Our postal service moves palletised mail through its sorting centres, and the walking routes there are short of drivers.
We are tendering for driverless low-lift pallet trucks, 300 a year, which a person on foot can also drive by hand.

1. Carry 2,000 kg at 1.3 m/s, the load's centre 600 mm from the fork heel and up to 100 mm off the middle.
2. Pallets measure 1,000 × 1,200 mm and are loaded to 1.6 m high. Entries are 100 mm high, some crossed by 22 mm bottom boards. Our stands take forks 685 mm over the outsides.
3. Lift by at least 100 mm, within 8 s at full load.
4. Run on dry indoor concrete with 2% ramps and 10 mm steps.
5. Weigh at most 520 kg empty. Stay within 2.0 m long with the hand control parked, 850 mm wide and 2.2 m high.
6. Turn within a radius of 1.7 m, forks up or down.
7. Work six hours on a charge: fifteen pallets an hour over 40 m, returning empty. Our 48 V docking chargers push two contacts, one 36 mm above the other and centred 448 mm above the floor, against the truck's left side (seen from in front) with 100 N.
8. Routes change often: no floor wires, marks or reflectors.
9. Meet EN ISO 3691-4, and stop within 1.0 m of detecting a person at full load and speed.
10. Without power, staff with hand tools must be able to lower the load and tow the truck away.
11. Depot mechanics must be able to change battery and electronics without taking off the hand control. Bearings and bushes must be standard sizes.
12. Price: at most EUR 25,000 each.
13. We expect bidders to machine, weld, cut, form and paint metal themselves, and to have suppliers for forgings, castings, extrusions, mouldings, rubber, gears, hydraulics and electronics.

## Design

**What two tonnes do to the wheels**

Laden, the truck weighs about 2,460 kg, or 24.1 kN. With the forks up, the drive wheel stands 1,104 mm from the middle of the fork rollers. The payload puts 19.6 × 835/1,104 = 14.8 kN on the rollers and 4.8 kN on the drive wheel. With the truck's own share, that is about 7.6 kN per fork and 7.3 kN on the drive wheel. A load 100 mm off the middle puts about 76% of the 14.8 kN on one fork, since the drive wheel stands in the middle and can't resist the tilt.

**Main choices**

| Question | Taken | Rejected, and why |
|---|---|---|
| Carrying the load | Rollers in the fork tips | Counterbalance: 520 kg against 2,000 kg at 0.6 m needs its centre of mass 2.3 m ahead of the axle; the truck may be 2.0 m long |
| Drive wheel | Fixed to the frame, sprung casters beside it | Sprung wheel held at 2.5 kN: 0.6 × 2.5 kN slows 2,460 kg at 0.6 m/s², so it needs 1.4 m to stop |
| Tiller | Steers by wire | On the wheel's axis: a 210 mm wheel there runs into the front wall |
| Lift | Hydraulic cylinder | Self-locking screw: without power, the load would have to be cranked down |
| Battery | Lithium iron phosphate, 25 kg | Lead at half discharge: about 110 kg at 35 Wh/kg, truck at 545 kg |
| Covers | Folded sheet | Moulded: at 300 a year the tools weigh too much on the price |

**Lifting both ends together**

One cylinder raises the fork frame 115 mm on a parallelogram of two rockers and two upper links. The rockers' short arms push a rod in each fork, which swings a roller arm down, so heel and tips rise together.

- Cylinder: forks and payload weigh about 2,140 kg, so the mean force is 21 kN. A 50 mm bore gives 27.5 kN at 14 MPa; the rest covers friction and the uneven linkage. At 20 mm/s it takes 1,963 mm² × 20 = 2.4 l/min.
- Rod: at most 7.6 kN × 125/28 = 34 kN, or 51 kN with the load off the middle. A 10 mm step under a centred load gives an estimated 62 kN, and with the load off the middle 17.9 × 125/28 = 80 kN. The 40 × 30 mm bar with its M20 stud should buckle at about 160 kN.
- Cross shaft: the off-centre load twists it with an estimated 650 N m, or 101 MPa on the 32 mm core.
- Fork: a 5 mm channel with two 15 mm stiffeners. Half the payload, taken as a point load midway to the arm's pivot, gives 9.81 × 822/4 = 2,016 N m and about 73 MPa. The rod's 34 kN, which pulls at the arm's pivot 24 mm below the section's neutral axis, adds about 42 MPa. A load off the middle puts 70% of the payload on one fork: 73 × 1.4 + 42 × 1.5 = 165 MPa, against a yield of 355.

Shim packs take up the scatter of plate, weld and paint, so no side fit in the lift linkage depends on a raw face.

**Under the pallet**

Lowered, the forks are 90 mm high. Their flanks clear the floor by 28 mm, and by 24 mm at the arm's pivot. A roller in each tip, 13 mm off the floor, meets a bottom board before the fork does.

**Driving, steering and stopping**

| Axis | Needed | Available |
|---|---|---|
| Traction | 2% rolling drag and 2% ramp: 965 N × 0.105 m = 101 N m | 110 N m rated: 4.8 N m × 25, less losses |
| Steering at standstill | 0.6 × 7.3 kN × 75/4 mm = 82 N m | 200 N m: 1.27 N m × 200, less losses |
| Brake | Holding a 2% ramp: 51 N m | 16 N m × 25 = 400 N m |

The wheel is rated at 1,200 kg and carries 744. The gearbox hangs from a slewing ring and turns ±90°. The traction motor stands still above it, so its cables never twist. At ±60° the lowered truck would sweep about 1.7 m, with nothing in hand. With the key at manual, a person on foot drives it from the tiller; this is to be tested.

The brake gives 3.8 kN at the tread, below the 4.4 kN of grip. From 1.3 m/s that means 0.55 m, plus 0.25 m to react. The safety scanner looks out of a 44 mm slot above the bumper.

**Finding the way over the load**

A raised 1.6 m load tops out near 1.71 m. The navigation lidar's window starts at 1,899 mm, on a 40 mm square post. A 400 N pull at the post's top bends it most just above its gussets, with about 75 MPa.

**Pieces and processes**

| Family | Material | Process, and what it asks |
|---|---|---|
| Frame plates, lugs, forks, rockers, links | S355 | Laser, some folded; most pivots in welded parts are reamed after welding, the cross shaft's seats are lined up on a mandrel |
| Roller arms | 42CrMo4, cast grade, quenched and tempered | Investment casting; blended corners, pivots reamed in line |
| Pins, sleeves, axles, gears | 42CrMo4 | Turned; pins and sleeves hardened and ground, gears hobbed |
| Push rods, frame bars; clevises | S355; C45 | Sawn bar; rods and clevises tapped, clevises slotted |
| Bumper, post, scanner and screen brackets | S235 | Laser and fold, or sawn tube |
| Hood, pods, head cover, lamp and camera brackets | DC01, 2 mm | Laser and fold |
| Electronics plate | Aluminium 5052-H32 | Laser, tapped |
| Face panel, lenses | Acrylic | Laser |
| Entry rollers | Acetal | Turned |
| Tiller housing; collar | C45; S355 | Turned |
| Circuit boards | FR4 | Etched, populated |

A welded roller arm would have its seams where the hub is stressed most, so the arm is cast.

**Bought parts**

Motors, gearbox, slewing ring, cylinder, power unit, battery, sensors, tiller head and wheels are bought. Bearings are 6204 and 6205, metal bushes ISO 3547 in diameter, shims DIN 988 and the splined shaft ISO 14.

**Cables**

Head and screen leads run inside the post. The fork tips' leads cross the lift in a loop between two glands. Leads of the contact edge and bumper camera pass the front wall below the scanner's slot, so none crosses its view.

**Building and opening it**

Both frames are welded, finished at their pivots and coated. Cylinder, rockers, rods, arms and bogies go into the fork frame, which is then pinned to the drive frame. The drive unit is built on the bench and lowered onto two dowels. Upper links, top plate, tiller and post follow. Electronics, battery, pods and hood go in last, so they come out first.

**Check against the tender**

1. Load and speed: 1.3 m/s met (710°/s on a 105 mm radius). Strength with the load off centre: to be tested. The arm then sees about 600 × 11.5/14 = 490 MPa at each lift, so its fatigue life must be worked out too.
2. Pallets: 685 mm over the forks and 90 mm height met. Entries with boards: missed. The forks clear a board by only 1 to 2 mm round the arm's pivot, and when both load rollers of a fork stand on one, its top rises to 112 mm and pushes the pallet up. Only forks 78 mm high would pass, and their rollers are 80: will the buyer offer such pallets from an unboarded side?
3. Lift: 115 mm, met. Time 5.8 s by calculation, to be tested.
4. Ramps: 101 of 110 N m by calculation, to be tested, since the 2% rolling drag is assumed. Steps: missed by calculation. The arm reaches an estimated 600 MPa against a yield of 700, and one fork's rollers briefly see about 14 kN on a 13 kN rating. With the load off the middle, that becomes 11.5 + 6.4 = 17.9 kN and about 770 MPa; arms and rollers must be sized for it, which takes room in the fork.
5. Mass 460 kg; 1.76 m long, 763 mm wide, 1.95 m high: met.
6. Radius: 1.45 m raised, 1.53 m lowered, met.
7. Six hours: to be tested. The pack allows 1,920/6 = 320 W, and I estimate a need of 300. That takes 94% of a new pack and leaves little for ageing, so a larger pack or a smaller draw must be worked out before release. Charger contacts: met, 36 mm apart and centred at 448 mm on the left side; 100 N bends their post with 100 × 192/4,050 = 5 MPa.
8. Navigation without marks: to be tested.
9. Stopping: 0.80 m nose first by calculation, and 1.3²/(2 × 1.35) + 0.25 = 0.88 m down a 2% ramp; to be tested, as is the standard. Forks first: missed. The truck is held to 0.3 m/s but detects nobody, since the scanner guards the nose. A second one must guard the fork end; how it sees past a pallet has to be worked out. The tiller head stands 0.10 m ahead of the nose, so on that ramp 0.98 m of the scanner's 1.0 m field is used up: the field must be lengthened.
10. Without power: lowering met, by a knob on the valve. Towing missed: the brake has a latching release, but there is no towing eye, and the tiller can't steer a dead truck. Hood and right pod must come off first, seven screws. The nose needs a coupling for a rigid tow bar, and the steering gear a hand drive. The two have to be worked out together: with the wheel unsteered, the bar would have to drag it sideways against up to 4.4 kN of grip.
11. Service: met for battery, electronics, ball bearings, the 20 and 25 mm wide bushes of arms, rockers and rods, and the upper links' bushes. The last are 10 mm wide, since 8 is no standard width. The links are as thick, and with 1 mm shim packs and 0.5 mm of play on each side they fill the 13 mm between the two frames. Missed for the slewing ring, which follows no standard size, and for the bogies' 8 mm and the cross shaft's 12 mm wide bushes, which are standard in diameter only. Bushes 10 and 20 mm wide must replace these, once side room is found: for the bogies together with the new arms and rollers, for the shaft in thicker seats. Not shown for the tiller hinge's 5 mm long polymer bushes: a catalogue size has to be found. Will the buyer accept a catalogue slewing ring?
12. Price: not costed; bought parts and shop hours have to be added up against the EUR 25,000. Folded covers, laser-cut plate and a single drive wheel serve it.

The lifting eyes are M16 and take 1,000 kg as a pair at 45°. M12 eyes would take 480, only 20 more than the truck weighs, and the changes still open add weight.

The model below doesn't yet have the stronger arms and rollers, the fork-end scanner, the towing gear and the wider bushes for bogies and cross shaft. These hold up its release, as do the battery's thin reserve, the scanner's longer field, the tiller hinge's bushes, the costing and the two questions to the buyer.

design.py (build123d, millimetres) builds the pieces and their assembly, and ends with product, the parts list, where each made piece names the folder of its shop programs. Part 1 of 5:

FILE: design.py
"""Driverless low-lift pallet truck, 2 t. x across, y from the fork heel toward the fork tips, z up; drawn with the forks raised."""
import math
from functools import cache

from build123d import *


X, Y, Z = Vector(1, 0, 0), Vector(0, 1, 0), Vector(0, 0, 1)
SIDES = (-1, 1)  # left, right
CUT = Mode.SUBTRACT
LEAD_IN, RING_GRIP, BUSH_GRIP = 0.5, 0.02, 0.04  # chamfer; interference on a bearing's outer ring (N7) and on a wrapped bush or spring pin
EDGE_BREAK, SHORT_EDGE, SMALL_HOLE = 0.3, 10, 60  # brushed onto the blanks that a hand meets and the tumbler can't take; it isn't drawn on short edges and small holes
PITCH = {3: 0.5, 4: 0.7, 5: 0.8, 6: 1, 8: 1.25, 10: 1.5, 12: 1.75, 16: 2}
CLEAR = {3: 3.4, 4: 4.5, 5: 5.5, 6: 6.6, 8: 9, 10: 11, 12: 13.5, 16: 17.5}
WIDE = {5: 6.5, 6: 7.5}  # cover holes, which take up the scatter of bending and welding
CIRCLIPS = {8: (7.6, 0.8), 10: (9.6, 1), 16: (15.2, 1), 20: (19, 1.2), 25: (23.9, 1.2)}  # DIN 471: groove, thickness
CLINCH = {4: (5.4, 7.9), 5: (6.4, 8.7)}  # self-clinching nuts: hole, body

# Covers
SKIN, SKIN_R = 2, 4
NOSE, HOOD_X, HOOD_REAR, HOOD_LOW, HOOD_TOP, FACET = -465, 260, -30, 175, 712, 35
POD_X, POD_IN, POD_FRONT, POD_REAR, POD_LOW, POD_TOP, POD_R, POD_LIP = 375, 250, -400, -20, 30, 607, 22, 20
POD_NOTCH, POD_SEAM = (13, 137, 505), (-240, 2)  # depth, from, to; the seam above the charging plate: end, width
POD_SCREWS, POD_SCREW_Z = (-301, -48), 59
TONGUE_Y, TONGUE_W, TONGUE_Z = -131, 38, 625
VENT_X, VENT_Z, VENT_PITCH, VENT_ROWS, VENT = (292, 332), 389, 12, 10, (28, 5)
PANEL, PANEL_Z, PANEL_T = (354, 263), 480, 3
PANEL_SCREWS = [(s * 159, PANEL_Z + k * 111) for s in SIDES for k in SIDES]
EYE_X, EYE_Z, EYE_R, EYE_W, EYE_LEG = 105, 522, 50, 17, 31
EYE_BOARD, EYE_BOARD_HOLES, EYE_PLUG, EYE_STANDOFF, BOARD_T = (116, 112), [(-48, 49), (48, 49), (0, -40)], (0, -24), 8, 1.6
HOOD_SCREWS, PEEP_Z, PEEP = [(s * 160, 200) for s in SIDES], 206, 18
STAY_AT, STAY_D, STAY_L = (-150, 655), 16, 63  # the hood's upper screws
STOP_AT, KEY_AT, BUTTONS_AT, PANEL_HOLE = (326, -325), (-318, -174), [(-330, -218), (-330, -262)], 22.3  # IEC 60947-5-1, 22 mm
SWITCH_THREAD, SWITCH_BODY = 14, 42
ISOLATOR_AT, ISOLATOR_PLATE, ISOLATOR_SCREWS = (313, 230), (72, 52), [(-29, k * 17) for k in SIDES]
CHARGE_AT, CHARGE = (-113, 448), (126, 97, 8)
CHARGE_SCREWS = [(s * 54, k * 40) for s in SIDES for k in SIDES]
CHARGE_STUDS, CHARGE_HOLE = [(42, k * 18) for k in SIDES], 20
BACKING, BACKING_SCREWS = (140, 130, 6), [(19, k * 40) for k in (-1, 0, 1)]  # behind the charging plate; it comes off to let the battery out
CHARGE_POST, CHARGE_POST_AT = (45, 26), (SKIN + BACKING[2] - POD_X, CHARGE_AT[0] + BACKING_SCREWS[0][0])  # its width at foot and top; its outer edge

# Drive frame
PLATE = 12
BASE_LOW, BASE_TOP, BASE_FRONT, BASE_CORNER, BASE_WING = 27, 42, -470, 240, (352, -403)
BUMPER_T, BUMPER_R, BUMPER_TOP, BUMPER_FRONT, BUMPER_LID = 8, 35, 131, -466, 3
SLOT_BACK_TOP, SLOT_SCREW_Z = 200, 188  # behind the hood
CAMERA_Z, CAMERA_WINDOW, CAMERA_SCREWS = 84, (92, 34), [(s * 56, k * 18) for s in SIDES for k in SIDES]
CHEEK_IN, CHEEK_T, CHEEK_FRONT, CHEEK_REAR, CHEEK_TOP = 175, 20, -385, -105, 695
CHEEK_OUT, CHEEK_MID = CHEEK_IN + CHEEK_T, CHEEK_IN + CHEEK_T / 2
TOP_T, TOP_X, TOP_SCREWS = 15, 222, (-365, -262, -160)
DECK = CHEEK_TOP + TOP_T
BEAM, BEAM_Z = (60, 50), 250
SHELF_Z, SHELF_X, SHELF_FRONT, SHELF_REAR, BULKHEAD_Y = 244, 362, -372, -108, -262
SHELF_TOP = SHELF_Z + PLATE
CASTER_AT, CASTER_H, CASTER_D, CASTER_TRAIL = (278, -312), 190, 100, 26
CASTER_AXLE, CASTER_PIVOT, CASTER_SWING = (CASTER_TRAIL, CASTER_D / 2 - CASTER_H), (-42, -110), 10  # the wheel gives 12, from 600 N at 30 N/mm
SPRING_WIRE, SPRING_D, SPRING_LOW, SPRING_FITTED, SPRING_FREE = 7, 48, -80, 60, 72  # the casters only steady the truck: its drive wheel carries 2.5 kN empty and 7.3 kN laden
CASTER_BOLTS = [(s * 40, k * 30) for s in SIDES for k in SIDES]
TAB, TAB_HOLE = (30, 30, 8), POD_SCREW_Z - BASE_TOP
LIFTING_EYE, ANTENNA_AT = (205, -131), (70, -189)
HOSE_HOLE, HOSE_HOLE_D = (-140, 410), 30
WALL_LEAD, LOOP_GLANDS, LOOP_Z, GLAND = (120, CAMERA_Z), (316, 340), 223, (12, 1.5, 22)  # where leads pass the front wall and the bulkheads; the glands' thread, pitch and height
CHEEK_WINDOW, CHEEK_WINDOW_AT, WHEEL_SLOT = (170, 60, 20), (-260, 630), 226
GUARD_T, GUARD_EAR, GUARD_TOP, GUARD_SCREWS = 3, 185, 300, (65, 120)

# Forks and lift
FORK_X, FORK_W, FORK_L, FORK_TOP, FORK_T, FORK_R = 250, 185, 1185, 205, 5, 10  # 685 over the forks, for 1,000 x 1,200 pallets
FORK_WALL, TIP_WALL, TAPER_Y, TIP_T, STROKE = 62, 44, 1000, 8, 115  # lowered, the forks are 90 high and 28 off the floor: they pass over a pallet's 22 mm boards
PIVOT_DROP, PIVOT_FLAT, PIVOT_RAMP = 4, 15, 40  # flank and stiffener are deeper round the roller arm's pivot
WINDOW_W, WINDOW_R, ROLLER_WINDOW, LEVER_SLOT = 120, 18, (870, 1035), (796, 844)  # lowered, the tandem rollers rock 12 degrees in their window
FORK_IN = FORK_W / 2 - FORK_T
STIFFENER_T, STIFFENER_L, STIFFENER_TOP = 15, 870, 18
BACK_T, BACK_LOW = 10, FORK_TOP - FORK_WALL
HEEL_LOW = BACK_LOW + 4  # a step for the welds
HEEL_DEEP, HEEL_BAR_H, HEEL_BLOCK = 30, 45, (52, 35)  # they bridge from the forks' flanks to ribs and lugs
BACK_EDGE = [(380, BACK_LOW), (380, 716), (356, 742), (313, 742), (225, 828)]
PIN_D, PIN_PLAY, END_PLAY, BUSH_D, EYE_T = 20, 0.04, 0.8, 23, 25  # H8/f7 in ISO 3547 bushes
SHIM, THIN_SHIM, LINK_SHIM, ROD_SHIM, SHIM_D, SIDE_PLAY = 3, 2, 1, 1, 28, 0.5  # packs of DIN 988 shims, picked at assembly, take up the scatter of plate, welding and paint
EYE_GAP, EYE_SLOT = (EYE_T + 2 * (pack + SIDE_PLAY) for pack in (SHIM, ROD_SHIM))  # between welded lugs; in the slots of clevis and arm
LUG_GAP, LINK_T = 60, 10
SPLINES, SPLINE_MINOR, SPLINE_MAJOR, SPLINE_W, SPLINE_PLAY, SHAFT_L = 8, 32, 38, 6, (0.1, 0.4), 620  # ISO 14, 8 x 32 x 38; 2 t set 100 off centre put 650 N m in it
SLEEVE_NOSE, SLEEVE_FLANGE, JOURNAL, SHAFT_BUSH_D = (42, 12.5), (55, 2.5), (45, 15), 50  # diameter and length, from the rocker outward
SHAFT_PLAY, SET_COLLAR = 0.2, (56, 16)  # the four seats are welded on a mandrel, in line within the sleeves' play; DIN 705
LUG_OUT = FORK_X + LUG_GAP / 2 + PLATE
SLEEVE_L = SLEEVE_NOSE[1] + SLEEVE_FLANGE[1] + JOURNAL[1]
SHAFT_AT, ROCKER_RUN, LINK_RISE = (-50, FORK_TOP + 14), 175, 330
ROCKER_AT = (SHAFT_AT[0] - ROCKER_RUN, SHAFT_AT[1] - STROKE / 2)
LINK_FORK, LINK_FRAME = (SHAFT_AT[0], SHAFT_AT[1] + LINK_RISE), (ROCKER_AT[0], ROCKER_AT[1] + LINK_RISE)
RIB_IN, LINK_IN = FORK_X - LUG_GAP / 2 - PLATE, CHEEK_OUT + LINK_SHIM + SIDE_PLAY
CRANK, CRANK_ANGLE, ROCKER_BOSS = 44, -83, 37  # the rocker's short arm
ARM_AT, ARM_L, LEVER, LEVER_ANGLE = (822, FORK_TOP - 49), 125, 28, 26
ARM_CHEEK, ARM_EARS, ARM_HUB, ARM_END, ARM_NOSE, ARM_BLEND = 12, 86, 17, 19, (18, 0, 14), 3
ARM_BRIDGE = [(26, -11, 6), (23, 14, 9), (12, 3, 7), (10, -8, 9)]  # its rounded corners; it fills the room between rod and roller
ARM_W = 2 * (FORK_IN - STIFFENER_T - SHIM - SIDE_PLAY)
ARM_PIN_L, ARM_PIN_IN, ROLL_PIN, ARM_LOCK, LEVER_LOCK = 70, 22, 6, 30, 35  # the roll pins that lock arm and lever pins, from the arm's middle
ROLLER_D, ROLLER_W, ROLLER_PITCH, BOGIE_T, BOGIE_PIN, AXLE_END = 80, 90, 100, 8, 16, 16
BOGIE_IN, BOGIE_ROCK = ROLLER_W + 2 * THIN_SHIM, 10
BOGIE_SHIM, BOGIE_SHIM_D = (ARM_W - BOGIE_IN) / 2 - ARM_CHEEK - BOGIE_T - SIDE_PLAY, 22
ROD_BAR, ROD_L, ROD_THREAD, ROD_TAIL, ROD_NECK = (40, 30), 695, 35, 60, 26  # it buckles at 160 kN; 2 t put 33 kN in it, and 62 kN on a step of 10
ADJUSTER_D, ADJUSTER_PITCH, ADJUSTER_L, ADJUSTER_HEX, LOCKNUT = 20, 1.5, 100, (24, 16), (30, 10)  # a sixth of a turn moves the fork's tip by 2
CLEVIS_W, CLEVIS_H, CLEVIS_SLOT, CLEVIS_L, CLEVIS_CORNER = 45, 32, 60, 90, 8.5
ENTRY_AT, ENTRY_D, ENTRY_W, ENTRY_PIN, ENTRY_HOLE = (1090, FORK_TOP - 52), 50, 30, 10, 10.3  # lowered, it is 13 off the floor and meets a board before the fork does
TIP_SENSOR, PALLET_SENSOR, FORK_LEAD = (55, 25), (LOOP_GLANDS[1], 250), (326, FORK_TOP - 12)
SENSOR_L, SENSOR_THREAD = 46, 37
RAM_Y, RAM_FOOT, RAM_HEAD, RAM_PORT = -55, 326, 676, 363
RAM_PASSAGE, RAM_NOSE = 5, (30, 6)  # lowered, the piston stands on its nose, and the port opens under it
YOKE_Y, YOKE_T, YOKE_LOW, YOKE_TOP = -90, 10, 600, 700
LIFT_SWITCHES = [(-125, LINK_FRAME[1] + k * 52) for k in SIDES]  # they see the upper link 5 before each end of the lift

# Drive and steering unit
STEER_Y, WHEEL_D, WHEEL_W, WHEEL_BOLT_R, WHEEL_FACE = -235, 210, 75, 40, 22
GEAR_RATIO, FIRST_STAGE, LAY_X, CASE_TOP, AXLE_Z = 25, 4, 65, 264, WHEEL_D / 2
MODULE, RING_TEETH, PINION_TEETH, BACKLASH, RING_W, RING_BORE, PINION_W, PINION_BORE = 2.5, 90, 18, 0.15, 20, 160, 22, 16
PINION_KEY, PINION_KEYWAY = 5, PINION_BORE / 2 + 2.3  # DIN 6885
REDUCER_RATIO, PINION_ANGLE, STEER_RANGE = 40, 225, 90
SLEW_D, SLEW_RECESS, SLEW_SPIGOT = 200, 3, 5  # the slewing ring is centred in the ring gear, and in the drive plate's motor seat
SLEW_LOW, SLEW_H, SLEW_OUT_R, SLEW_IN_R = CASE_TOP + RING_W - SLEW_RECESS, 25, 91, 67
CARRIER_LOW, CARRIER_T = 326, 20
CARRIER_TOP = CARRIER_LOW + CARRIER_T
MOTOR_PILOT, MOTOR_BOLT_R, MOTOR_H, BRAKE_H, ENCODER_H, MOTOR_SHAFT = 110, 72.5, 170, 48, 28, 22  # 130 servo flange
REDUCER_NOSE, REDUCER_BOLT_R, REDUCER_H, SERVO_BOLT_R, SERVO_H = 58, 39, 66, 35, 125  # 60 servo flange
NOSE_LOW = CASE_TOP + PINION_W + 3 - CARRIER_TOP
DOG_R, DOG_ANGLE, DOG_T, DOG_SWITCH, DOG_STOP, DOG_PIN = 112, 45, 5, 95, 106, 13  # the end switches trip at 91 degrees, the pins stop it at 99
STEER_SWITCH_Z = SLEW_LOW + SLEW_H + DOG_T + 2
BRACKET, MOUNT_X, MOUNT_Y, MOUNT_EDGE, DOWEL = (45, 140, 30), 147, 50, 17, 8  # the drive plate is bolted to a bracket on each cheek
MOTOR_GLANDS, SERVO_GLANDS, ENCODER_GLANDS, BRAKE_SWITCH_X = (42, 60, 78), (40, 70, 100), (-8, 8), 66

# Power and electronics
BATTERY, BATTERY_AT, BATTERY_PINS = (134, 260, 290), (-295, -240), (-90, 90)
STRAP_Y, STRAP_W, STRAP_T, STRAP_Z, STRAP_PITCH = -275, 60, 3, 570, 36
PUMP_AT, PUMP_SCREWS = (255, -325, 410), (-35, 35)
FUSE_AT, FUSE_SCREWS, CONTACTOR_AT, CONTACTOR_SCREWS = (335, -185), (-66, 66), (260, -205), (-36, 36)
BATTERY_SOCKETS, CHARGE_SOCKETS, PUMP_TERMINALS = [(54, y) for y in (30, 60, 90)], (-5, 20), (-20, 0, 20)
FUSE_TERMINALS, CONTACTOR_TERMINALS = [(x, y) for y in (-40, 0, 40) for x in (-12, 12)], [(10, 0), (-10, -14), (-10, 14)]
BOARD_PLATE_T, BOARD_PLATE_Z, BOARD_PLATE_SCREWS = 5, (245, 612), (260, 595)
BOARD_FACE = CHEEK_FRONT - BOARD_PLATE_T
CABLE_WINDOWS, CABLE_WINDOW = [(s * 88, 442) for s in SIDES], (150, 56, 12)
UNITS = {  # width, height, depth; x, z on the plate; -1 on its front, 1 on its back; the sockets below; the sockets above
    "computer": ((150, 96, 48), (-90, 552), -1, ("network", "depth camera", "bumper camera", "CAN", "supply"), ()),
    "network": ((120, 70, 30), (-122, 346), -1, (), ("left antenna", "right antenna", "computer", "lidar", "screen", "scanner", "supply")),
    "safety": ((130, 80, 44), (25, 346), -1, ("key and reset", "tiller", "controller", "scanner", "contactor", "pump", "valve", "right stop"),
               ("left stop", "steering angle", "brake", "wheel speed", "brake switch", "edge", "torque off", "supply")),
    "converter": ((66, 80, 40), (145, 346), -1, ("48 V in", "48 V out"), ("safety", "network", "computer", "controller")),
    "traction": ((130, 90, 42), (92, 555), 1, ("plus", "minus", "U", "V", "W", "48 V link"), ("key", "CAN", "torque off", "encoder", "signal link", None)),  # no socket under the tiller's encoder
    "steering": ((124, 90, 21), (-95, 555), 1, ("48 V link", "encoder", "left end", "centre", "right end", "motor"), ("signal link",)),
    "alarm": ((60, 36, 20), (50, 350), 1, ("supply",), ()),
}
IO_BOARD, IO_AT, IO_STANDOFF = (160, 104), (92, 548), 9
IO_HOLES = [(x, k * y) for x, y in ((-75, 20), (30, 14), (75, 20)) for k in SIDES]
IO_ROWS = (("supply", "safety", "safety", "left eye", "right eye", "alarm", "left marker", "right marker", "spot", "computer"),  # a wide plug takes two places
           ("tiller head", "tiller encoder", "drives", "battery", None, "lowered", "raised", "left tip", "right tip", "pallet"))
IO_PLUGS = {name: (15 * (row.index(name) + row.count(name) / 2 - 5), k * 45) for k, row in zip(SIDES, IO_ROWS) for name in row if name}
SCANNER_AT, SCANNER_SCREWS, SCANNER_T = (-425, 236), [(s * 22, k * 20) for s in SIDES for k in SIDES], 3

# Post and sensor head
POST_Y, POST, POST_WALL, POST_FLANGE, POST_FLANGE_T, POST_BOLT, GUSSET = -205, 40, 3, 110, 10, 38, (30, 14, 198, 6)
POST_BOLTS = [(s * POST_BOLT, k * POST_BOLT) for s in SIDES for k in SIDES]
HEAD_Y, HEAD, HEAD_Z, HEAD_T = -210, (190, 180, 70), 1810, 6
POST_LOW, POST_TOP = DECK + POST_FLANGE_T, HEAD_Z - HEAD_T
HEAD_TABS = [(s * 72, k) for s in SIDES for k in SIDES]
LIDAR_Y, LIDAR_D, LIDAR_LOW, LIDAR_WINDOW, HEIGHT = -240, 90, 1835, 1899, 1950
LEVEL_PLATE, LEVEL_T, LEVEL_POSTS = (96, 112), 5, [(s * 40, k * 49) for s in SIDES for k in SIDES]  # levelled once, with shims under its spacers
LAMP_AT, LAMP_W, LAMP_DROP, LAMP_TILT, LAMP_SCREWS = (148, -215), 50, 50, 35, (-12, 12)
DEPTH_Y, DEPTH_W, DEPTH_REACH, DEPTH_DROP, DEPTH_TILT, DEPTH_SCREWS = -272, 160, 42, 58, 35, (-40, 40)
SPOT_Y, SPOT_TILT, SPOT_LEAD, HEAD_LEAD_Z, LEAD_HOLE = -365, 35, (8, -372), 1780, 18
SCREEN_Y, SCREEN_W, SCREEN_Z, SCREEN_BACK, SCREEN_DEEP, SCREEN_TILT = -238, 208, (1430, 1628), 45, 69, 6
SCREEN_H = (SCREEN_Z[1] - SCREEN_Z[0]) / math.cos(math.radians(SCREEN_TILT))
SCREEN_SHALLOW = SCREEN_DEEP - SCREEN_H * math.sin(math.radians(SCREEN_TILT))
SCREEN_MID, SCREEN_LEAD_Z = sum(SCREEN_Z) / 2, 1490
POST_LEADS = [(X, SCREEN_LEAD_Z), (X, HEAD_LEAD_Z), (-X, HEAD_LEAD_Z), (-Y, HEAD_LEAD_Z)]  # where cables leave the post
SCREEN_BOLTS, SCREEN_SCREWS, MOUNT_T, MOUNT_SCREW_Y, SCREEN_BACK_T = (-45, 45), (-70, 70), 5, -254, 3
HMI, HMI_BODY, HMI_DEEP, HMI_SCREWS = (192, 144), (164, 120), 26, [(s * 88, k * 66) for s in SIDES for k in SIDES]

# Tiller
TILLER_Y, COLLAR_D, COLLAR_LOW, COLLAR_TOP, SWIVEL_RANGE, PITCH_RANGE = -356, 98, 731, 760, 90, 75
HOUSING_D, HOUSING_LOW, HOUSING_TOP, HOUSING_BOLT_R, ENCODER_BOLT_R, STOP_R, STOP_PIN, STOP_PIN_L = 68, 640, 730, 41, 30, 40, 10, 28
STEM_D, STEM_END, STEM_BORE, STEM_LOW, STEM_TOP, STEM_FLANGE, STEM_BOLT_R, HUB_SCREW_Z = 25, 20, 12, 610, 745, 52, 20, -26
HINGE_AT, HINGE_PIN, HINGE_BUSH, FOOT_IN, FOOT_T, FOOT_WALL_T, STOP_BAR = (-366, 835), 16, 18, 36.5, 6, 4, 12
TILLER_W, TILLER_T, TILLER_FRONT, TILLER_WEB, TILLER_TOP, TILLER_HEEL, TILLER_NECK = 70, 4, 32, 45, 200, (30, 70), 50
SPIGOT_X, GAS_SPACER, GAS_FOOT_SPACER = TILLER_W / 2 - TILLER_T - 0.2, TILLER_W / 2 - TILLER_T - 5.5, FOOT_IN - 5.5
COVER_SCREWS = [(s * 21, up) for s in SIDES for up in (62, 165)]
GRIP_SCREWS, GRIP_TILT, GRIP_X, THUMB_AT = [(186, 16), (186, 35)], 47, 212, (226, -6)
GRIP_FACE, THUMB_X, HORN_AT = 222, 53, (208, -33)
CAM_R, CAM_ROOT, CAM_FROM, CAM_TO, PITCH_SWITCH_R, PITCH_SWITCH_ANGLE, PITCH_LUG_X = 41, 21, -115, -60, 33, -125, 22  # the arm's heel covers the switch from 10 to 65 degrees of pitch; outside these the truck brakes
GAS_FOOT, GAS_ARM, GAS_PIN = (22, -22), (4, 150), 8  # forward and up from the hinge


def polar(r, degrees, centre=(0, 0)):
    return (centre[0] + r * math.cos(math.radians(degrees)), centre[1] + r * math.sin(math.radians(degrees)))


def ring_of(r, count, start=0, centre=(0, 0)):
    return [polar(r, start + 360 * k / count, centre) for k in range(count)]


def heading(a, b):
    return math.degrees(math.atan2(b[1] - a[1], b[0] - a[0]))


ARM_ANGLE, ARM_LOWERED = (-math.degrees(math.asin((ARM_AT[1] - drop - ROLLER_D / 2) / ARM_L)) for drop in (0, STROKE))
BOGIE_AT, LEVER_AT, CRANK_AT = polar(ARM_L, ARM_ANGLE, ARM_AT), polar(LEVER, LEVER_ANGLE, ARM_AT), polar(CRANK, CRANK_ANGLE, SHAFT_AT)
PIVOT_SPAN, FRAME_SPAN, FORK_SPAN = EYE_GAP + 2 * PLATE, LINK_IN + LINK_T - CHEEK_IN, RIB_IN + PLATE - LINK_IN
PIVOT_GRIP, FRAME_GRIP, FORK_GRIP, HINGE_GRIP, ENTRY_GRIP = PIVOT_SPAN + SHIM, FRAME_SPAN + LINK_SHIM, FORK_SPAN + LINK_SHIM, 2 * (FOOT_IN + FOOT_T), ENTRY_W + 1 + 2 * TIP_T
ARM_EYE = polar(LEVER, LEVER_ANGLE - ARM_ANGLE)
ARM_LOCKS = [*((0, 0, s * ARM_LOCK) for s in SIDES), (*ARM_EYE, LEVER_LOCK)]
ROD_ANGLE, ROD_START = heading(CRANK_AT, LEVER_AT), math.dist(CRANK_AT, LEVER_AT) - ROD_TAIL - ROD_L
CASTER_STOPS = [polar(54, 16 + turn, CASTER_PIVOT) for turn in (0, CASTER_SWING)]
MOUNT_BOLTS, MOUNT_DOWELS = [(s * MOUNT_X, k * MOUNT_Y) for s in SIDES for k in SIDES], [(s * MOUNT_X, 0) for s in SIDES]
PINION_AT = polar(MODULE * (RING_TEETH + PINION_TEETH) / 2, PINION_ANGLE)
SLEW_BOLTS, CARRIER_BOLTS, MOTOR_BOLTS = ring_of(SLEW_OUT_R, 8, 22.5), ring_of(SLEW_IN_R, 8, 22.5), ring_of(MOTOR_BOLT_R, 4, 45)
WHEEL_BOLTS, BRAKE_BOLTS, ENCODER_BOLTS, LIDAR_BOLTS = ring_of(WHEEL_BOLT_R, 6, 30), ring_of(50, 3, 30), ring_of(24, 2), ring_of(30, 3, 270)
STEM_BOLTS = ring_of(STEM_BOLT_R, 4, 45)
REDUCER_BOLTS, SERVO_BOLTS = ring_of(REDUCER_BOLT_R, 4), ring_of(SERVO_BOLT_R, 4, 45)
STEER_SWITCHES = [polar(DOG_R, DOG_ANGLE + k * DOG_SWITCH) for k in (-1, 0, 1)]
STEER_STOPS = [polar(DOG_R, DOG_ANGLE + k * DOG_STOP) for k in SIDES]
STOP_ANGLE = SWIVEL_RANGE + 2 * math.degrees(math.asin(STOP_PIN / 2 / STOP_R))  # the collar's pin meets one of the housing's
SWIVEL_STOPS, HOUSING_BOLTS = [polar(STOP_R, 270 + k * STOP_ANGLE) for k in SIDES], ring_of(HOUSING_BOLT_R, 4, 45)
PITCH_SWITCH = polar(PITCH_SWITCH_R, PITCH_SWITCH_ANGLE)
BACK_LEAN = heading(TILLER_HEEL, (TILLER_TOP, TILLER_NECK))
UPRIGHT_STOP = polar(STOP_BAR / 2, 180 + BACK_LEAN, polar(6, 90 + BACK_LEAN, (TILLER_FRONT - TILLER_HEEL[1], TILLER_HEEL[0])))
LEVEL_STOP = polar(TILLER_FRONT + SKIN + STOP_BAR / 2, -PITCH_RANGE, polar(51, 90 - PITCH_RANGE))
FOOT_WALLS = [((22, COLLAR_TOP - HINGE_AT[1]), 38), ((-38, COLLAR_TOP - HINGE_AT[1]), 103)]  # root and slope of the front and the rear wall


# ---------------------------------------------------------------- features

def at(point, way=Z, x=None):
    """A place with its z along way."""
    return Plane(origin=point, z_dir=way, x_dir=x).location


def across(x, centre=(0, 0), angle=0):
    """The place of a piece that is sketched in the side view and grows toward +x."""
    return at((x, *centre), X, Y) * Rot(0, 0, angle)


def pair(inner, thick, centre=(0, 0), angle=0):
    """The left and the right place of such a piece."""
    return [across(-inner - thick, centre, angle), across(inner, centre, angle)]


def facing(y, x=0, z=0):
    """The place of a piece that is sketched in the front view and grows toward the nose."""
    return at((x, y, z), -Y, X)


def outline(*corners, mode=Mode.ADD):
    """A polygon in the open sketch; a third number rounds that corner."""
    face = Face(Wire.make_polygon([c[:2] for c in corners]))
    for x, y, r in (c for c in corners if len(c) == 3):
        face = face.fillet_2d(r, [face.vertices().sort_by_distance((x, y, 0))[0]])
    add(face if face.normal_at().Z > 0 else -face, mode=mode)


def both_sides(*half):
    """The corners of a symmetric outline, from those of its right half."""
    return [*half, *((-c[0], *c[1:]) for c in reversed(half))]


def lever(*circles):
    """The outline drawn tight round circles (x, y, r), which are listed anticlockwise."""
    ways = [heading(a, b) - math.degrees(math.acos((a[2] - b[2]) / math.dist(a[:2], b[:2]))) for a, b in zip(circles, circles[1:] + circles[:1])]
    edges = []
    for k, c in enumerate(circles):
        come, go, after = ways[k - 1], ways[k], circles[(k + 1) % len(circles)]
        edges.append(Edge.make_three_point_arc(*(polar(c[2], a, c) for a in (come, come + (go - come) % 360 / 2, go))))
        edges.append(Edge.make_line(polar(c[2], go, c), polar(after[2], go, after)))
    add(Face(Wire(edges)))


def holes(d, spots):
    """Round holes in the open sketch."""
    with Locations(*spots):
        Circle(d / 2, mode=CUT)


def block(x0, x1, y0, y1, z0, z1, r=0, mode=Mode.ADD):
    """A box, with its upright edges rounded."""
    box = Solid.make_box(x1 - x0, y1 - y0, z1 - z0, Plane((x0, y0, z0)))
    add(box.fillet(r, box.edges().filter_by(Axis.Z)) if r else box, mode=mode)


def pegs(d, points, length, way=Z, mode=Mode.ADD):
    """Cylinders that start at the points."""
    add([Solid.make_cylinder(d / 2, length, Plane(origin=p, z_dir=way)) for p in points], mode=mode)


def drill(d, points, depth, way=-Z):
    pegs(d, points, depth, way, CUT)


def tap(d, points, depth, way=-Z, pitch=None):
    """Blind threads, with the core hole drilled three pitches deeper."""
    pitch = pitch or PITCH[d]
    drill(d, points, depth, way)
    drill(round(d - pitch + 0.01, 1), points, depth + 3 * pitch, way)


def sink(d, points, depth, way=-Z):
    """Countersinks of 90 degrees, depth deep, at the mouths of holes."""
    add([Solid.make_cone(d / 2 + depth, d / 2, depth, Plane(origin=p, z_dir=way)) for p in points], mode=CUT)


def seats(d, spots, thick, low=0):
    """Reamed holes through a plate, with a lead-in at each face."""
    drill(d, on(spots, low), thick, Z)
    sink(d, on(spots, low), LEAD_IN, Z)
    sink(d, on(spots, low + thick), LEAD_IN)


def on(spots, z=0):
    return [(x, y, z) for x, y in spots]


def shifted(spots, by):
    return [(x + by[0], y + by[1]) for x, y in spots]


def turned(*profile):
    """The half section (radius, z), revolved about z."""
    revolve(Face(Wire.make_polygon([(r, 0, z) for r, z in profile])), Axis.Z)


def tube(outer, inner, z0, z1, edge=LEAD_IN):
    """A turned ring or pin with chamfered ends."""
    r, q = outer / 2, inner / 2
    rim = [(r - edge, z0), (r, z0 + edge), (r, z1 - edge), (r - edge, z1)] if edge else [(r, z0), (r, z1)]
    turned((q, z0), *rim, (q, z1))


def bend(plane, a, b, angle, t, r):
    """Bends the sheet that lies on plane along its edge a to b, toward the left of that edge and up. Gives the flange's plane: x along the edge, y outward."""
    a, b, up = plane.from_local_coords((*a, 0)), plane.from_local_coords((*b, 0)), plane.z_dir
    along = (b - a).normalized()
    centre, spin = a + up * (t + r if angle > 0 else -r), Axis((0, 0, 0), along * math.copysign(1, angle))
    revolve(Face(Wire.make_polygon([a, b, b + up * t, a + up * t])), Axis(centre, spin.direction), abs(angle))
    return Plane(origin=centre + (a - centre).rotate(spin, abs(angle)), x_dir=along, z_dir=up.rotate(spin, abs(angle)))


def flange(plane, a, b, angle, t, r, length):
    """A bend with a plain flange of that flat length."""
    leg = bend(plane, a, b, angle, t, r)
    add(Solid.make_box(math.dist(a, b), length, t, leg))
    return leg


def break_edges(sheet, t=SKIN, but_at=None):
    """Breaks the cut edges of the open sheet piece on both faces: the straight ones with the curves that run on from them, and round openings. Those at the height but_at stay square."""
    rims = sheet.faces().filter_by(lambda face: 2 * face.area < t * sum(edge.length for edge in face.edges()))
    edges = [edge for rim in rims for edge in rim.edges() if edge.length > (t + SHORT_EDGE if edge.geom_type == GeomType.LINE else math.pi * SMALL_HOLE)]
    chamfer([edge for edge in edges if but_at is None or abs(edge.center().Z - but_at) > 1], EDGE_BREAK)


def setback(angle, t, r):
    return (t + r) * math.tan(math.radians(angle / 2))


def teeth(count):
    """An involute spur gear of 20 degrees in the open sketch, with a tooth on +x."""
    pitch = MODULE * count / 2
    base, tip, root = pitch * math.cos(math.radians(20)), pitch + MODULE, pitch - 1.25 * MODULE
    involute = lambda r: math.tan(a := math.acos(min(base / r, 1))) - a
    half = lambda r: math.degrees((math.pi * MODULE / 2 - BACKLASH) / 2 / pitch + involute(pitch) - involute(r))
    low, edges = max(base, root), []
    radii = [low + (tip - low) * f for f in (0, 0.15, 0.4, 0.7, 1)]
    for k in range(count):
        mid, step = 360 * k / count, 360 / count
        edges += [Edge.make_spline([(*polar(r, mid + s * half(r)), 0) for r in radii]) for s in SIDES]
        edges += [Edge.make_line(polar(root, mid + s * half(low)), polar(low, mid + s * half(low))) for s in SIDES if low > root]
        edges.append(Edge.make_three_point_arc(*(polar(tip, mid + s * half(tip)) for s in (-1, 0, 1))))
        edges.append(Edge.make_three_point_arc(*(polar(root, mid + a) for a in (half(low), step / 2, step - half(low)))))
    face = Face(Wire.combine(edges)[0])
    add(face if face.normal_at().Z > 0 else -face)


def splines(length):
    """Broaches the slots of an ISO 14 hub into its bore, from z = 0."""
    slot = Solid.make_box(SPLINE_MAJOR, SPLINE_W, length, Plane((-SPLINE_MAJOR / 2, -SPLINE_W / 2, 0)))
    add([slot.rotate(Axis.Z, 360 * k / SPLINES) for k in range(SPLINES // 2)], mode=CUT)


def arch(inset, mode=Mode.ADD):
    """An eye in the open sketch, inset from its full width."""
    out, inner, low = EYE_R - inset, EYE_R - EYE_W + inset, -EYE_LEG + inset
    edges = [Edge.make_three_point_arc((r, 0), (0, r), (-r, 0)) for r in (out, inner)]
    edges += [e for s in SIDES for e in Wire.make_polygon([(s * out, 0), (s * out, low), (s * inner, low), (s * inner, 0)], close=False).edges()]
    face = Face(Wire.combine(edges)[0])
    add(face if face.normal_at().Z > 0 else -face, mode=mode)


# ---------------------------------------------------------------- drive frame

def make_base_plate(brushed=True):
    edge, corner = POD_X - SKIN, POD_FRONT + SKIN
    with BuildPart() as plate:
        with BuildSketch():
            outline(*both_sides((BASE_CORNER, BASE_FRONT), BASE_WING, (BASE_WING[0], corner), (edge, corner, POD_R - SKIN), (edge, POD_REAR - 5), (BASE_WING[0], POD_REAR - 5, 6), (BASE_WING[0], CHEEK_REAR, 8)))
            with Locations((0, 0)):
                SlotCenterToCenter(-2 * STEER_Y, WHEEL_SLOT, rotation=90, mode=CUT)  # the drive wheel comes out to the rear
            holes(162, [(s * CASTER_AT[0], CASTER_AT[1]) for s in SIDES])
            with Locations((WALL_LEAD[0], BASE_FRONT)):
                SlotOverall(84, 16, rotation=90, mode=CUT)  # the contact edge's lead
        extrude(amount=BASE_TOP - BASE_LOW)
        if brushed:
            break_edges(plate, BASE_TOP - BASE_LOW)
    return plate.part


def make_cheek():
    nose = RAM_Y + BEAM[0] / 2 + 3
    with BuildPart() as cheek:
        with BuildSketch():
            outline((CHEEK_FRONT, BASE_TOP), (CHEEK_REAR, BASE_TOP), (CHEEK_REAR, 200, 20), (-78, BEAM_Z - 6, 12), (nose, BEAM_Z - 6), (nose, 312), (CHEEK_REAR, 365, 20), (CHEEK_REAR, CHEEK_TOP), (CHEEK_FRONT, CHEEK_TOP))
            with Locations(CHEEK_WINDOW_AT):
                RectangleRounded(*CHEEK_WINDOW, mode=CUT)
            holes(HOSE_HOLE_D, [HOSE_HOLE])
            holes(12, LIFT_SWITCHES)
            holes(6, [(TONGUE_Y, TONGUE_Z), *((STRAP_Y + k * STRAP_PITCH / 2, STRAP_Z) for k in SIDES)])
            holes(CLEAR[10], [(PUMP_AT[1] + y, PUMP_AT[2]) for y in PUMP_SCREWS])
        extrude(amount=CHEEK_T)
        seats(PIN_D, [LINK_FRAME], CHEEK_T)
        tap(8, [(y, CHEEK_TOP, CHEEK_T / 2) for y in TOP_SCREWS], 18, -Y)
        tap(6, [(CHEEK_FRONT, z, CHEEK_T / 2) for z in (SLOT_SCREW_Z, *BOARD_PLATE_SCREWS)], 15, X)
        tap(6, [(CHEEK_REAR, z, CHEEK_T / 2) for z in GUARD_SCREWS], 12, -X)
    return cheek.part


def make_drive_guard(brushed=True):  # keeps hands and feet from the wheel and the steering gears
    with BuildPart() as guard:
        with BuildSketch():
            outline(*both_sides((CHEEK_OUT, BASE_LOW, 5), (CHEEK_OUT, GUARD_EAR, 5), (CHEEK_IN - 1, GUARD_EAR), (CHEEK_IN - 1, GUARD_TOP, 5)))
            holes(WIDE[6], [(s * CHEEK_MID, z) for s in SIDES for z in GUARD_SCREWS])
        extrude(amount=GUARD_T)
        if brushed:
            break_edges(guard, GUARD_T)
    return guard.part


def make_hood_stay():
    with BuildPart() as stay:
        pegs(STAY_D, [(0, 0, 0)], STAY_L)
        tap(5, [(0, 0, STAY_L)], 10)
    return stay.part


def make_cross_beam():
    with BuildPart() as beam:
        Box(2 * CHEEK_IN, *BEAM)
    return beam.part


def make_ram_foot_lug():
    low = BEAM_Z + BEAM[1] - RAM_FOOT
    with BuildPart() as lug:
        with BuildSketch():
            outline((-24, low), (24, low), (24, 22, 20), (-24, 22, 20))
        extrude(amount=PLATE)
        seats(PIN_D, [(0, 0)], PLATE)
    return lug.part


def make_drive_bracket():  # z from its top face
    (wide, long, high), reach = BRACKET, CHEEK_IN - MOUNT_X
    with BuildPart() as bracket:
        block(reach - wide, reach, -long / 2, long / 2, -high, 0)
        drill(12, [(0, k * MOUNT_Y, 0) for k in SIDES], high)
        drill(DOWEL, [(0, 0, 0)], high)
    return bracket.part


def make_caster_shelf():
    half = BULKHEAD_Y - CASTER_AT[1]
    with BuildPart() as shelf:
        with BuildSketch():
            outline((CHEEK_OUT - CASTER_AT[0], -half), (SHELF_X - CASTER_AT[0], -half, 12), (SHELF_X - CASTER_AT[0], half, 3), (CHEEK_OUT - CASTER_AT[0], half))
            holes(8, CASTER_BOLTS)
        extrude(amount=PLATE)
    return shelf.part


def make_bulkhead():
    with BuildPart() as wall:
        with BuildSketch():
            Rectangle(SHELF_X - 8 - CHEEK_OUT, SHELF_Z - CASTER_H - PLATE, align=Align.MIN)
            holes(GLAND[0], [(x - CHEEK_OUT, LOOP_Z - CASTER_H - PLATE) for x in LOOP_GLANDS])  # the left bulkhead's outer one is a spare
        extrude(amount=PLATE)
    return wall.part


def make_rocker_lug():
    wall, top = BULKHEAD_Y - ROCKER_AT[0], SHELF_Z - ROCKER_AT[1]
    with BuildPart() as lug:
        with BuildSketch():
            outline((wall, -18), (wall + 8, -24), (24, -24, 20), (48, top), (wall, top))
        extrude(amount=PLATE)
        seats(PIN_D, [(0, 0)], PLATE)
    return lug.part


def make_battery_shelf():
    (x, y), wide = CHARGE_POST_AT, CHARGE_POST[0]
    ear = [(x + wide + 6, SHELF_REAR, 6), (x + wide + 6, y + PLATE, 3), (x - 3, y + PLATE, 3), (x - 3, SHELF_REAR), (-SHELF_X, SHELF_REAR - 20)]  # for the charging post
    with BuildPart() as shelf:
        with BuildSketch():
            outline((-CHEEK_OUT, SHELF_FRONT), (-CHEEK_OUT, SHELF_REAR), *ear, (-SHELF_X, SHELF_FRONT, 5))
            holes(13, [(BATTERY_AT[0], BATTERY_AT[1] + y) for y in BATTERY_PINS])
        extrude(amount=PLATE)
        tap(6, [(-SHELF_X, STRAP_Y + k * STRAP_PITCH / 2, PLATE / 2) for k in SIDES], 15, X)
    return shelf.part


def make_charging_post():  # x inward from its outer edge, y up from the battery shelf; it takes the charger's push
    (foot, top), middle = CHARGE_POST, CHARGE_AT[1] - SHELF_TOP
    high = middle + BACKING[1] / 2 - 10
    with BuildPart() as post:
        with BuildSketch():
            outline((0, 0), (foot, 0), (top, high, 6), (0, high))
        extrude(amount=PLATE)
        tap(6, [(0, middle + up, PLATE / 2) for _, up in BACKING_SCREWS], 12, X)
    return post.part


def make_charging_backing():  # lies on its outer face, like the left pod
    w, h, t = BACKING
    with BuildPart() as plate:
        with BuildSketch():
            RectangleRounded(w, h, 6)
            holes(5, CHARGE_SCREWS)
            holes(CHARGE_HOLE, CHARGE_STUDS)
            holes(CLEAR[6], BACKING_SCREWS)
        extrude(amount=t)
        sink(CLEAR[6], on(BACKING_SCREWS), 3.6, Z)
    return plate.part


def make_power_shelf():
    with BuildPart() as shelf:
        with BuildSketch():
            outline((CHEEK_OUT, SHELF_FRONT), (SHELF_X, SHELF_FRONT, 5), (SHELF_X, SHELF_REAR, 5), (CHEEK_OUT, SHELF_REAR))
            holes(5, [(FUSE_AT[0], FUSE_AT[1] + y) for y in FUSE_SCREWS] + [(CONTACTOR_AT[0] + x, CONTACTOR_AT[1]) for x in CONTACTOR_SCREWS])
        extrude(amount=PLATE)
    return shelf.part


def make_bumper(brushed=True):
    half, high = HOOD_X - BUMPER_R, BUMPER_TOP - BUMPER_LID - BASE_TOP
    with BuildPart() as bumper:
        with BuildSketch():
            Rectangle(2 * half, high, align=(Align.CENTER, Align.MIN))
            with Locations((0, CAMERA_Z - BASE_TOP)):
                RectangleRounded(*CAMERA_WINDOW, 4, mode=CUT)
                holes(CLEAR[4], CAMERA_SCREWS)
        extrude(amount=BUMPER_T)
        for a, b in (((half, high), (half, 0)), ((-half, 0), (-half, high))):
            flange(Plane.XY, a, b, 90, BUMPER_T, BUMPER_R - BUMPER_T, POD_FRONT - 1 - BUMPER_FRONT - BUMPER_R)
        if brushed:
            break_edges(bumper, BUMPER_T)
    return bumper.part


def make_bumper_lid(brushed=True):
    """The floor and the dark back of the scanner's slot, from pod to pod; lies on its underside."""
    t, low, inner, step = BUMPER_LID, BUMPER_TOP - BUMPER_LID, POD_IN - 1, POD_FRONT - 1
    with BuildPart() as lid:
        with BuildSketch():
            outline(*both_sides((HOOD_X, BUMPER_FRONT, BUMPER_R), (HOOD_X, step), (inner, step), (inner, CHEEK_FRONT - 2 * t)))
        extrude(amount=t)
        flange(Plane.XY, (-inner, CHEEK_FRONT - 2 * t), (inner, CHEEK_FRONT - 2 * t), 90, t, t, SLOT_BACK_TOP - low - 2 * t)
        drill(WIDE[6], [(s * CHEEK_MID, CHEEK_FRONT, SLOT_SCREW_Z - low) for s in SIDES], t, -Y)
        if brushed:
            break_edges(lid, t)
    return lid.part


def make_front_wall():
    with BuildPart() as wall:
        with BuildSketch():
            outline(*both_sides((CHEEK_IN, BASE_TOP), (CHEEK_IN, SHELF_Z)))
            holes(LEAD_HOLE, both_sides(WALL_LEAD))  # the leads of contact edge and bumper camera rise behind it, out of the scanner's view
        extrude(amount=PLATE)
    return wall.part


def make_cover_tab():
    with BuildPart() as tab:
        with BuildSketch():
            outline(*both_sides((TAB[0] / 2, 0), (TAB[0] / 2, TAB[1], 8)))
            holes(5, [(0, TAB_HOLE)])
        extrude(amount=TAB[2])
    return tab.part


def make_top_plate():
    screws = [(s * CHEEK_MID, y) for s in SIDES for y in TOP_SCREWS]
    with BuildPart() as plate:
        with BuildSketch():
            outline(*both_sides((TOP_X, NOSE + SKIN + 0.5, 20), (TOP_X, SHELF_REAR, 8)))  # its front edge backs the hood
            holes(HOUSING_D + 0.5, [(0, TILLER_Y)])
            holes(6, shifted(HOUSING_BOLTS, (0, TILLER_Y)))
            with Locations((0, POST_Y)):
                RectangleRounded(POST - 2 * POST_WALL, POST - 2 * POST_WALL, 5, mode=CUT)
                holes(10, POST_BOLTS)
            holes(16, [(s * LIFTING_EYE[0], LIFTING_EYE[1]) for s in SIDES])
            holes(8, [(s * ANTENNA_AT[0], ANTENNA_AT[1]) for s in SIDES])
            holes(CLEAR[8], screws)
        extrude(amount=TOP_T)
        sink(CLEAR[8], on(screws, TOP_T), 4.7)
    return plate.part


def make_contact_edge():
    path = both_sides((BASE_CORNER, BASE_FRONT), BASE_WING)
    with BuildPart() as edge:
        with BuildSketch():
            outline(path[1], path[0], path[3], path[2], (path[2][0] - 2, path[2][1] - 8), (path[3][0] - 2, path[3][1] - 8, 40), (path[0][0] + 2, path[0][1] - 8, 40), (path[1][0] + 2, path[1][1] - 8))
        extrude(amount=BASE_TOP - BASE_LOW - 1)
    return edge.part


# ---------------------------------------------------------------- fork frame and linkage

def pivot_drop():
    """The lower edge of flank and stiffener round the roller arm's pivot, from the tip toward the heel: y, and how far it drops."""
    return [(ARM_AT[0] + run, drop) for run, drop in ((PIVOT_RAMP, 0), (PIVOT_FLAT, PIVOT_DROP), (-PIVOT_FLAT, PIVOT_DROP), (-PIVOT_RAMP, 0))]


def make_fork(brushed=True):
    """Lies on its top face: z is the depth below it."""
    corner = FORK_T + FORK_R
    half = FORK_W / 2 - corner
    with BuildPart() as fork:
        with BuildSketch():
            Rectangle(2 * half, FORK_L, align=(Align.CENTER, Align.MIN))
            for start, end in (ROLLER_WINDOW, LEVER_SLOT):
                with Locations((0, (start + end) / 2)):
                    RectangleRounded(WINDOW_W, end - start, WINDOW_R, mode=CUT)
        extrude(amount=FORK_T)
        with BuildSketch(bend(Plane.XY, (-half, 0), (-half, FORK_L), 90, FORK_T, FORK_R)):
            outline((0, 0), (FORK_L, 0), (FORK_L, TIP_WALL - corner, 8), (TAPER_Y, FORK_WALL - corner), *((y, FORK_WALL - corner + drop) for y, drop in pivot_drop()), (0, FORK_WALL - corner))
            holes(BUSH_D, [(ARM_AT[0], FORK_TOP - ARM_AT[1] - corner)])
        extrude(amount=FORK_T)
        mirror(about=Plane.YZ)
        if brushed:
            break_edges(fork, FORK_T)
    return fork.part


def make_fork_stiffener(brushed=True):
    top = FORK_TOP - STIFFENER_TOP
    with BuildPart() as bar:
        with BuildSketch():
            outline((0, HEEL_LOW), (0, top), (STIFFENER_L, top, 8), (STIFFENER_L, HEEL_LOW), *((y, BACK_LOW - drop) for y, drop in pivot_drop()), (ARM_AT[0] - 2 * PIVOT_RAMP, HEEL_LOW))
            holes(BUSH_D, [ARM_AT])
        extrude(amount=STIFFENER_T)
        if brushed:
            break_edges(bar, STIFFENER_T)
    return bar.part


def make_tip_plate():
    with BuildPart() as plate:
        with BuildSketch():
            outline(*both_sides((FORK_IN, -TIP_WALL + 1), (FORK_IN, -FORK_T, FORK_R)))
            holes(18, [(TIP_SENSOR[0], -TIP_SENSOR[1])])
        extrude(amount=TIP_T)
    return plate.part


def make_entry_lug():
    top = FORK_TOP - FORK_T - ENTRY_AT[1]
    with BuildPart() as lug:
        with BuildSketch():
            outline(*both_sides((13, -14, 10), (24, top)))
            holes(ENTRY_HOLE, [(0, 0)])
        extrude(amount=TIP_T)
    return lug.part


def make_entry_roller():
    with BuildPart() as roller:
        tube(ENTRY_D, ENTRY_HOLE, 0, ENTRY_W, 2)
    return roller.part

def make_backrest(brushed=True):
    notch = [(FORK_X - LUG_GAP / 2, BACK_LOW), (FORK_X - LUG_GAP / 2, FORK_TOP - 6, 5), (FORK_X + LUG_GAP / 2, FORK_TOP - 6, 5), (FORK_X + LUG_GAP / 2, BACK_LOW)]
    with BuildPart() as plate:
        with BuildSketch():
            outline(*both_sides(*notch, *((*c, 6) for c in BACK_EDGE)))
            holes(18, [PALLET_SENSOR])
            holes(GLAND[0], both_sides(FORK_LEAD))
        extrude(amount=BACK_T)
        if brushed:
            break_edges(plate, BACK_T)
    return plate.part


def make_heel_bar():
    with BuildPart() as bar:
        block(-RIB_IN, RIB_IN, -HEEL_DEEP, 0, 0, HEEL_BAR_H)
    return bar.part


def make_heel_block():
    with BuildPart() as bar:
        block(0, HEEL_BLOCK[0], -HEEL_DEEP, 0, 0, HEEL_BLOCK[1])
    return bar.part


def lug_foot():
    """The lower corners of ribs and shaft lugs, from the front edge to the backrest."""
    return [(YOKE_Y - YOKE_T, SHAFT_AT[1] - SHAFT_BUSH_D / 2, 20), (SHAFT_AT[0], HEEL_LOW), (-BACK_T, HEEL_LOW)]


def make_rib():
    with BuildPart() as rib:
        with BuildSketch():
            outline((-BACK_T, YOKE_TOP), (YOKE_Y - YOKE_T, YOKE_TOP), *lug_foot())
        extrude(amount=PLATE)
        seats(SHAFT_BUSH_D, [SHAFT_AT], PLATE)
        seats(PIN_D, [LINK_FORK], PLATE)
    return rib.part


def make_shaft_lug():
    with BuildPart() as lug:
        with BuildSketch():
            outline((-BACK_T, 330), (-20, 330), (YOKE_Y - YOKE_T, SHAFT_AT[1] + SHAFT_BUSH_D / 2, 20), *lug_foot())
        extrude(amount=PLATE)
        seats(SHAFT_BUSH_D, [SHAFT_AT], PLATE)
    return lug.part


def make_yoke_plate():
    with BuildPart() as plate:
        with BuildSketch():
            Rectangle(2 * RIB_IN, YOKE_TOP - YOKE_LOW, align=(Align.CENTER, Align.MIN))
        extrude(amount=YOKE_T)
    return plate.part


def make_ram_head_lug():
    with BuildPart() as lug:
        block(YOKE_Y - RAM_Y, -BACK_T - RAM_Y, -26, YOKE_TOP - RAM_HEAD, 0, PLATE)
        seats(PIN_D, [(0, 0)], PLATE)
    return lug.part


def make_rocker(broached=True):
    tail, crank = (-ROCKER_RUN, -STROKE / 2), polar(CRANK, CRANK_ANGLE)
    with BuildPart() as rocker:
        with BuildSketch():
            lever((0, 0, ROCKER_BOSS), (*tail, 23), (*crank, 21))
        extrude(amount=EYE_T)
        seats(SPLINE_MINOR, [(0, 0)], EYE_T)
        seats(BUSH_D, [tail, crank], EYE_T)
        if broached:
            splines(EYE_T)
    return rocker.part


def make_cross_shaft():  # both rockers slide on it, so each finds its own lugs
    fit, tip = SPLINE_PLAY
    with BuildPart() as shaft:
        with BuildSketch():
            Circle((SPLINE_MINOR - fit) / 2)
            with PolarLocations(0, SPLINES):
                Rectangle(SPLINE_MAJOR, SPLINE_W - fit, align=(Align.MIN, Align.CENTER))
        extrude(amount=SHAFT_L / 2, both=True)
        add(Pos(0, 0, -SHAFT_L / 2) * make_ring(SPLINE_MAJOR - tip, 0, SHAFT_L, 2), mode=Mode.INTERSECT)
    return shaft.part


def make_shaft_sleeve(broached=True):  # z from the rocker outward; it runs in the lug's bush, and its nose lets the clevis pass
    (nose, start), (rim, thick), r = SLEEVE_NOSE, SLEEVE_FLANGE, (JOURNAL[0] - SHAFT_PLAY) / 2
    with BuildPart() as sleeve:
        turned((0, 0), (nose / 2, 0), (nose / 2, start), (rim / 2, start), (rim / 2, start + thick), (r, start + thick), (r, SLEEVE_L - 1), (r - 1, SLEEVE_L), (0, SLEEVE_L))
        seats(SPLINE_MINOR, [(0, 0)], SLEEVE_L)
        if broached:
            splines(SLEEVE_L)
    return sleeve.part


def make_upper_link():
    ends = [(0, 0), (ROCKER_RUN, STROKE / 2)]
    with BuildPart() as link:
        with BuildSketch():
            lever(*((*e, 21) for e in ends))
        extrude(amount=LINK_T)
        seats(BUSH_D, ends, LINK_T)
    return link.part


def headed_pin(d, grip, rim=4):
    """From under its head at z = 0, with a DIN 471 groove beyond the grip."""
    r, groove, clip = (d - PIN_PLAY) / 2, CIRCLIPS[d][0] / 2, grip + END_PLAY
    wide = CIRCLIPS[d][1] + 0.1
    with BuildPart() as pin:
        turned((0, -3), (d / 2 + rim - 0.5, -3), (d / 2 + rim, -2.5), (d / 2 + rim, 0), (r, 0), (r, clip), (groove, clip), (groove, clip + wide), (r, clip + wide), (r, clip + 3), (r - 1, clip + 4), (0, clip + 4))
    return pin.part


def make_pivot_pin():
    return headed_pin(PIN_D, PIVOT_GRIP)


def make_frame_link_pin():
    return headed_pin(PIN_D, FRAME_GRIP)


def make_fork_link_pin():
    return headed_pin(PIN_D, FORK_GRIP)


def make_clevis_pin():
    return headed_pin(PIN_D, CLEVIS_W)


def locked_pin(length, lock, drilled):
    """A plain pin with a cross hole for its roll pin."""
    with BuildPart() as pin:
        tube(PIN_D - PIN_PLAY, 0, 0, length, 1)
        if drilled:
            drill(ROLL_PIN, [(-PIN_D / 2, 0, lock)], PIN_D, X)
    return pin.part


def make_arm_pin(drilled=True):
    return locked_pin(ARM_PIN_L, ARM_LOCK - ARM_PIN_IN, drilled)


def make_lever_pin(drilled=True):
    return locked_pin(ARM_EARS, ARM_EARS / 2 + LEVER_LOCK, drilled)


def make_bogie_pin():
    return headed_pin(BOGIE_PIN, ARM_W)


def make_clevis():
    wide = CLEVIS_W / 2
    with BuildPart() as clevis:
        with BuildSketch(Plane.XY.offset(-wide)):
            outline((CLEVIS_L, -CLEVIS_H / 2), (CLEVIS_L, CLEVIS_H / 2), (-CLEVIS_H / 2, CLEVIS_H / 2), (-CLEVIS_H / 2, -CLEVIS_H / 2))
        extrude(amount=2 * wide)
        seats(PIN_D, [(0, 0)], 2 * wide, -wide)
        with BuildSketch(Plane.XZ):
            outline((-CLEVIS_H, -EYE_SLOT / 2), (CLEVIS_SLOT, -EYE_SLOT / 2, CLEVIS_CORNER), (CLEVIS_SLOT, EYE_SLOT / 2, CLEVIS_CORNER), (-CLEVIS_H, EYE_SLOT / 2))
        extrude(amount=CLEVIS_H, both=True, mode=CUT)
        drill(ADJUSTER_D, [(CLEVIS_L, 0, 0)], CLEVIS_L - CLEVIS_SLOT + CLEVIS_CORNER, -X)  # M20 x 1.5
    return clevis.part


def make_rod_adjuster():  # a right-hand thread below its hexagon, a left-hand one above
    flats, high = ADJUSTER_HEX
    with BuildPart() as adjuster:
        tube(ADJUSTER_D, 0, -ADJUSTER_L / 2, ADJUSTER_L / 2, 1.5)
        with BuildSketch():
            RegularPolygon(flats / 2, 6, major_radius=False)
        extrude(amount=high / 2, both=True)
    return adjuster.part
